**Hand-over after visit: bench rack for magnetic bead clean-up**

The customer sells reagent kits that use magnetic beads. They want a magnetic separation rack for six 1.5 mL tubes to pack with the kits, 2,000 a year. Their users now hold loose magnets against the tubes.

**Tubes.** The body is 10.8 mm across. The rim is 13 mm across and 1.2 mm thick. Length is 39 to 40.6 mm from the top of the rim, and the last 18 mm is a cone. All makes must sit with their rims level. Allow at least 17 mm between centres in both directions for the hinged caps.

**Use**
- Half a millilitre should clear within five minutes, and the user must see each tube clear without lifting it.
- A pipette tip must reach the bottom without picking up beads.
- Tubes go in and come out with one hand, and the rack must not come up with them.
- Caps are pressed shut in the rack, with up to 70 N. It must not tip or crack.
- Steel tools will stick to it. Pulling them off must not damage it.
- It works between 4 and 40 °C and is wiped with soap or dilute bleach. It is never sterilised.
- Product name, catalogue number and magnet warning must be readable from the front with tubes in place.

**Packing.** The pocket in the kit carton is 90 x 55 x 60 mm. The empty rack must weigh under 150 g, for postage.

**Cost.** No more than €20 to make, with all tooling written off over the first year's 2,000.

**Maker.** A plastics fabricator with laser cutting, line bending, vacuum forming, CNC routing, sawing, polishing and bonding. It buys in mouldings, turned and sheet-metal parts, printing, die-cut goods, fasteners and magnets.

The designer's answer:

## What the tubes and thumbs ask for

Three things size or load the rack.

- **Tube length.** Below the rim, tubes measure 37.8 to 39.4 mm. If they stand on their tips, the rims differ by 1.6 mm. They must hang by the rim, with room for the longest.
- **Closing a cap.** 70 N can land on the outer edge of a rim, 6.5 mm from the tube's axis, at a corner place.
- **A steel tool on a magnet.** I estimate a pull of about 65 N for the magnet chosen below, still to be tested.

## Where the magnets go

| Layout | Result at the brief's limits |
|---|---|
| One row of six | 5 x 17 + 13 = 98 mm over the rims; the pocket is 90 |
| Magnets under the tubes | Beads gather where the pipette tip has to go |
| Two rows, magnets outside them | Six magnets, which hide the tubes from the user |
| Two rows, magnets between them | Three magnets, both poles used, outer sides open |

The last one wins. Each magnet draws beads from the front tube with one pole and from the back tube with the other. Three magnets instead of six also helps the €20.

The rack becomes an I seen from its end: a base, an upright wall that holds the magnets, and a top plate from which the tubes hang.

## Getting the tube close to the pole

I choose a stock nickel-plated neodymium disc, 12.7 mm across and 9.5 mm long, magnetised along its axis. In a 9 mm wall it stands 0.25 mm proud on each side, so its poles lie 4.75 mm from the middle.

The rows can come no closer than the wall's groove in the top plate allows. Half the groove is 4.6 mm, then comes a 0.5 mm land, then half of an 11.1 mm hole. That puts each row 10.65 mm from the middle. A centred tube body then passes 0.5 mm from the plane of the pole.

Users will wipe the rack with bleach, which pits bare nickel if it is left there. Both poles of each magnet are therefore coated with epoxy, 0.2 mm thick at most. With a 9 mm wall, that leaves 0.3 mm or more to a centred tube. An 8.5 mm wall, which the sheet's spread allows, would leave only 0.05 mm if the holes followed its narrower groove, so for thinner lots the rows must be kept at 10.65 mm. A tube that leans by the full 2 degrees its hole allows moves 0.15 + 13 x 0.035 = 0.6 mm at the pole's upper edge, so it can rub the coat.

The magnet's centre is 12.7 mm above the base, so it covers 6.35 to 19.05 mm. Tube tips hang 1.6 to 3.2 mm above the base. The pole therefore faces the cone and stops 3.1 to 4.8 mm above the tip. Beads should collect on the side and leave the bottom free.

Pitch along the row is 22.2 mm. This leaves 9.4 mm of wall between bores and 9.2 mm between rims for fingers. With a length of 76.2 mm, the end webs are 9.5 mm.

## Hanging every tube

The top face is 41 mm above the base, and the longest tube takes 39.4 mm. Sheet can vary by 0.5 mm within a batch, so the thinnest top plate still leaves 1.1 mm. A wall of 33 mm instead of 34 would leave 0.1 mm, which errors in groove depth and wall height can use up.

Each hole has 0.3 mm of play, so a tube drops in by its weight. The 9 mm plate guides it over 8.5 mm below the lead-in, which limits lean to 0.3/8.5, about 2 degrees.

## Material and construction

| Option | Verdict |
|---|---|
| Aluminium plates | 87 cm³ x 2.7 + 27 g of magnets = 262 g; too heavy at these thicknesses |
| Polypropylene sheet | Resists more solvents, but isn't clear and can't be solvent-cemented |
| Injection moulding | Three tools at an assumed €10,000 each add €15 a rack in the first year |
| Milled from one acrylic block | Over half of 186 cm³ becomes chips |
| Cast acrylic sheet, cemented | No moulds, clear where needed, about 130 g |

Cast acrylic it is. Cement also avoids screws, whose heads and threads would trap liquid. Shallow grooves locate the wall and give the joint flanks.

## Pieces and processes

| Piece | Material | Process | What that asks of the shape |
|---|---|---|---|
| Base, 76.2 x 46 x 12 | White cast acrylic | Sawn blank, routed | Groove 9.2 x 1 mm, open at both ends; faces as cast |
| Magnet wall, 76.2 x 34 x 9 | Clear cast acrylic | Sawn blank, routed; ends polished | Square cementing edges; 12.8 mm bores for a slip fit |
| Top plate, 76.2 x 46 x 9 | White cast acrylic | Routed, then turned over for chamfer and lead-ins | Groove and holes cut from one zero |
| Magnet, three | Neodymium, nickel-plated | Bought; poles coated with epoxy once fitted | Stock size |
| Label, 70 x 9.5 x 0.1 | Self-adhesive PET film | Kiss-cut on a steel-rule die | Rounded corners |

A laser could cut the outlines, but the grooves need a controlled depth, so the router does the whole plate. Wall blanks are gauged into lots within 0.1 mm and the grooves are cut to suit, leaving 0.1 mm for cement on each side.

The base is the thickest plate. Its 12 mm front edge takes the label, below the tubes and in plain view.

## Does a hard push break or tip it?

The outer edge of a rim is 10.65 + 6.5 = 17.15 mm from the middle. The base reaches 23 mm, so the push lands inside the footprint. Along the length it is 28.7 mm against 38.1.

The moment on the wall is 70 x 17.15 = 1,200 N mm. Spread over the length:
- **Cemented joint:** 1,200 / (76.2 x 9²/6) = 1.2 MPa.
- **Wall through the bores, its weakest section:** about 36 mm of acrylic remains at the back face, so 1,200 / (36 x 9²/6) = 2.5 MPa.

The top plate's overhang bends too. At the groove, one pitch of it sees 70 x 12.55 / (22.2 x 8²/6) = 3.7 MPa, and about as much through the hole.

All three are low for cast acrylic, which breaks at about 70 MPa, though stress will peak near the loaded tube and in the grooves' sharp corners. The cemented joint is weaker than the sheet, so its strength has to be tested.

A 65 N pull on a magnet shears its epoxy at 65 / (π x 12.8 x 8.5) = 0.19 MPa.

## Keeping the magnets in place while the glue cures

Poles alternate along the row, so neighbours attract. As dipoles of 1.24 A m² at 22.2 mm, the force is 3μ₀m²/4πr⁴, about 2 N, which the bores carry. With like poles, any small offset between neighbours would push them further out of line.

## Order of assembly

1. Deburr, clean and anneal the three plates, since stressed edges craze in cement.
2. Lay the wall on 0.25 mm shims (for other lots than 9 mm, half of what the magnet exceeds the wall by) over a waxed steel sheet, lead-ins up. Epoxy the magnets in one by one; each pulls itself down to the right depth. Once they have set, brush epoxy over each pole and 1 mm onto the wall around it, one face at a time.
3. Cement the wall into the base in a non-magnetic jig. The magnets sit 3.3 mm below the wall's mid-height, so a comb in the jig, cut to clear the coat, accepts it only the right way up.
4. Cement the top plate on.
5. After hardening, apply the label and try a tube in every hole.

## Check against the brief

| Target | Verdict |
|---|---|
| Six tubes, rims level | To be tested with the longest tube: 1.6 mm under it as drawn, 1.1 mm with the thinnest top plate, to take up errors in groove depth and wall height |
| Centres 17 mm or more | Met: 22.2 and 21.3 mm |
| Pocket 90 x 55 x 60 mm | Met: 76.2 x 46.1 x 53 mm with label |
| Under 150 g | Met: about 130 g |
| 0.5 mL clear in five minutes | To be tested |
| Tip reaches bottom free of beads | Bottom clear of the pole by 3.1 mm or more as drawn; to be tested with beads |
| See each tube clear | Met only if the rack is turned round for the back row, whose front is behind the magnets; 32 mm open height |
| One-handed, rack stays put | To be tested; 0.3 mm of play |
| 70 N on a cap | No tipping: met for a push straight down within the rim. Slanting pushes and strength: to be tested |
| Steel tool pulled off | To be tested, on the magnets' hold and on the coat over the poles: a chip in it lets bleach reach the nickel |
| 4 to 40 °C, soap and dilute bleach | Soap: met, as it doesn't attack acrylic, epoxy or PET. Temperature: met for acrylic and N42 magnets, good to about 80 °C; the epoxy's grade must be chosen to hold at 40 °C. Bleach: only if rinsed and dried at once; to be tested on the coated magnets, after tubes have rubbed the coat |
| Readable marking | Not shown yet: name, number and warning still to be laid out on 70 x 9.5 mm and tried for legibility |
| €20 | Not costed; served by three shared magnets and no moulds. Parts, labour and a 2,000th of the jig and die must be added up before release |

Weak spots still open:
- Strong alcohol crazes acrylic. Ethanol washes must stay in the tubes, and drips must be wiped off. The buyer has yet to say whether the kits use such washes; if so, the plates need a plastic that withstands them.
- A full tube will clear much more slowly than half a millilitre, and very small volumes lie below the pole. Which volumes the kits call for is still to be asked.
- The 0.5 mm land beside the groove is thin and needs a light finishing cut.

design.py (build123d, millimetres) builds the pieces and their assembly, and ends with product, the parts list, where each made piece names the folder of its shop programs. Its other words: joins: how the copies of a body hold; order: each copy with the way it comes from, and how far; yearly: how many are made in a year; spec: the ratings, loads, sizes and flows of such a product.

FILE: design.py
"""Magnetic separation rack for six 1.5 mL tubes: three cemented acrylic plates and three magnets."""
from math import radians, tan

from build123d import *


# Plates of cast acrylic sheet, their faces as cast. The three thicknesses are set to each batch as measured.
LENGTH = 76.2
DEPTH = 46
CORNER_R = 2
BASE_T = 12
TOP_T = 9
TOP_CHAMFER = 1
EDGE_BREAK = 0.3  # the base's lower edge is only scraped
SHEET_SPREAD = 0.5  # each way, in the thickness of one batch

# Wall, cemented into a groove in each plate
WALL_T = 9  # its blanks are gauged into lots within 0.1, and the grooves are cut to suit each lot
GROOVE_DEEP = 1
BOND_LINE = 0.1  # cement, each side
GROOVE_W = WALL_T + 2 * BOND_LINE

# Tube places: "tube 1.5 hole", for a body of 10.8. Every tube, 39 to 40.6 long, hangs by its rim of 13 x 1.2.
PLACES = 3
PITCH = 22.2
HOLE_D = 11.1
HOLE_LAND = 0.5  # between a hole and the groove
LEAD_IN = 0.5  # deep
LEAD_IN_ANGLE = 60
TUBE_HANG = 39.4  # the longest tube, from under its rim to its tip
TIP_GAP = SHEET_SPREAD + 1.1  # so that this tip clears the base under the thinnest top plate, with errors in groove and wall
TUBE_WEIGHT = 0.025  # newtons, filled

# Nickel-plated neodymium magnets, 1/2 x 3/8 in
# Grade N42, magnetised along the axis; the poles alternate, so that neighbours draw each other level
MAGNET_D = 12.7
MAGNET_L = 9.5
MAGNET_EDGE = 0.2
MAGNET_UP = 13.7  # above the wall's lower edge
BORE_D = MAGNET_D + 0.1  # a close slip fit; the epoxy fills a lead-in at the back

# Self-adhesive label, centred on the base's front edge and without its print
LABEL_L = 70
LABEL_H = 9.5
LABEL_R = 1
LABEL_T = 0.1

ROW_Y = GROOVE_W / 2 + HOLE_LAND + HOLE_D / 2
FLARE = LEAD_IN * tan(radians(LEAD_IN_ANGLE / 2))
WALL_H = TUBE_HANG + TIP_GAP - TOP_T + 2 * GROOVE_DEEP
PLACE_X = [(i - (PLACES - 1) / 2) * PITCH for i in range(PLACES)]
HOLES = [(x, y) for y in (-ROW_Y, ROW_Y) for x in PLACE_X]
BORES = [(x, MAGNET_UP - WALL_H / 2) for x in PLACE_X]
WALL_Z = BASE_T - GROOVE_DEEP
TOP_Z = WALL_Z + WALL_H - GROOVE_DEEP
HEIGHT = TOP_Z + TOP_T


def make_base():
    with BuildPart() as base:
        with BuildSketch():
            RectangleRounded(LENGTH, DEPTH, CORNER_R)
        extrude(amount=BASE_T)
        chamfer(base.edges().group_by(Axis.Z)[-1], EDGE_BREAK)
        with BuildSketch(Plane.XY.offset(BASE_T)):
            Rectangle(LENGTH, GROOVE_W)
        extrude(amount=-GROOVE_DEEP, mode=Mode.SUBTRACT)
    return base.part


def make_top_plate():
    with BuildPart() as plate:
        with BuildSketch():
            RectangleRounded(LENGTH, DEPTH, CORNER_R)
        extrude(amount=TOP_T)
        chamfer(plate.edges().group_by(Axis.Z)[-1], TOP_CHAMFER)
        chamfer(plate.edges().group_by(Axis.Z)[0], EDGE_BREAK)
        with BuildSketch():
            Rectangle(LENGTH, GROOVE_W)
        extrude(amount=GROOVE_DEEP, mode=Mode.SUBTRACT)
        with Locations(Plane.XY.offset(TOP_T)), Locations(*HOLES):
            CounterSinkHole(HOLE_D / 2, HOLE_D / 2 + FLARE, counter_sink_angle=LEAD_IN_ANGLE)
    return plate.part


def make_magnet_wall():
    with BuildPart() as wall:
        with BuildSketch():
            Rectangle(LENGTH, WALL_H)
        extrude(amount=WALL_T / 2, both=True)
        with Locations(Plane.XY.offset(WALL_T / 2)), Locations(*BORES):
            CounterSinkHole(BORE_D / 2, BORE_D / 2 + FLARE, counter_sink_angle=LEAD_IN_ANGLE)
    return wall.part


def make_magnet():
    with BuildPart() as magnet:
        with BuildSketch():
            Circle(MAGNET_D / 2)
        extrude(amount=MAGNET_L)
        chamfer(magnet.edges().filter_by(GeomType.CIRCLE), MAGNET_EDGE)
    return magnet.part


def make_label():
    with BuildPart() as label:
        with BuildSketch():
            RectangleRounded(LABEL_L, LABEL_H, LABEL_R)
        extrude(amount=LABEL_T)
    return label.part


if __name__ == "__main__":
    UPRIGHT, FACING_BACK = (90, 0, 0), (90, 180, 0)
    magnet = make_magnet()
    assembly = Compound(children=[
        Location((0, 0, 0)) * make_base(),  # Base-1
        Location((0, 0, WALL_Z + WALL_H / 2), FACING_BACK) * make_magnet_wall(),  # Magnet wall-1
        Location((0, 0, TOP_Z)) * make_top_plate(),  # Top plate-1
        *[Location((x, MAGNET_L / 2, WALL_Z + MAGNET_UP), UPRIGHT) * magnet for x in PLACE_X],  # Magnet
        Location((0, -DEPTH / 2, BASE_T / 2), UPRIGHT) * make_label(),  # Label-1
    ])

MAGNETS = [f"Magnet-{i + 1}" for i in range(PLACES)]
MOUTH = [*HOLES[0], HEIGHT]
TUBE = {"mate": "tube 1.5", "at": MOUTH, "hold": "Base-1"}
UP, FRONT, BACK = [0, 0, 1], [0, -1, 0], [0, 1, 0]

product = {
    "name": "Magnetic separation rack, 6 x 1.5 mL tubes",
    "yearly": 2000,
    "pieces": {
        "Base": {"folder": "base", "material": "acrylic", "finish": "white plastic"},
        "Magnet wall": {"folder": "magnet_wall", "material": "acrylic", "finish": "clear"},
        "Top plate": {"folder": "top_plate", "material": "acrylic", "finish": "white plastic"},
        "Magnet": {"bought": f"MAGNET {MAGNET_D}x{MAGNET_L}"},
        "Label": {"folder": "label", "material": "PET", "finish": "white plastic"},
    },
    "joins": [
        # Acrylic cement, on plates that were annealed after routing.
        # A jig's fence lines up the ends, and its comb round the magnets takes the wall one way up only
        ["Magnet wall-1", "Base-1", "glue"],
        ["Top plate-1", "Magnet wall-1", "glue"],
        # Cold-curing epoxy; the wall lies on shims over a steel sheet, which holds each magnet centred.
        # More of it then coats both poles against bleach, 0.2 thick at most; the coat isn't drawn
        *[[copy, "Magnet wall-1", "glue"] for copy in MAGNETS],
        ["Label-1", "Base-1", "glue"],  # the film's own adhesive
    ],
    "order": [
        {"put": ["Base-1"]},
        {"group": "wall", "steps": [
            {"put": ["Magnet wall-1"]},
            *[{"put": [copy], "from": BACK, "travel": 15} for copy in MAGNETS],
        ]},
        {"put": ["@wall"], "from": UP, "travel": 10},
        {"put": ["Top plate-1"], "from": UP, "travel": 10},
        {"put": ["Label-1"], "from": FRONT, "travel": 10},
    ],
    "spec": {
        "size": [LENGTH, DEPTH, HEIGHT],
        "grams": 130,
        "mates": [["Top plate-1", "tube 1.5 hole"]],
        "wetted": [],
        "meets": ["water", "bleach"],  # wiped with dilute bleach, rinsed and dried; acrylic takes no ethanol
        "range_c": [4, 40],
        "loads": [
            {"on": "Top plate-1", "newtons": 70, "way": [0, 0, -1], "at": MOUTH},  # a cap is pressed shut
            {"on": "Magnet-2", "newtons": 65, "way": FRONT},  # a steel plate is pulled off the pole
        ],
        "acts": [
            {"act": "lift", "mate": "bench", "from": 0, "to": 50, "grip": "Top plate-1",
             "at": [0, -DEPTH / 2, TOP_Z + TOP_T / 2], "by": ["weight"],
             "curve": [[0, 0], [1, 1.3], [50, 1.3]], "source": "worked"},
            {"act": "tube into hole", **TUBE, "from": TUBE_HANG, "to": 0,
             "by": ["weight of the filled tube", "its rim lands on the top plate"],
             "curve": [[TUBE_HANG, -TUBE_WEIGHT], [0, -TUBE_WEIGHT]], "source": "worked"},
            # The cap is the tube's own and isn't drawn: degrees of its hinge against newtons at its tab
            {"act": "snap cap open", "mate": "snap cap", "at": MOUTH, "from": 0, "to": 120,
             "by": ["plug seal of the tube's own cap", "the other hand holds the tube"],
             "curve": [[0, 0], [4, 18], [9, 1], [120, 0.5]], "source": "usual values"},
            {"act": "snap cap close", "mate": "snap cap", "at": MOUTH, "hold": "Base-1", "from": 120, "to": 0,
             "by": ["plug seal of the tube's own cap", "the rack bears the tube"],
             "curve": [[120, 0.2], [9, 1], [3, 35], [0, 10]], "source": "usual values"},
            {"act": "tube from hole", **TUBE, "from": 0, "to": TUBE_HANG, "by": ["weight of the filled tube"],
             "curve": [[0, TUBE_WEIGHT], [TUBE_HANG, TUBE_WEIGHT]], "source": "worked"},
        ],
    },
}
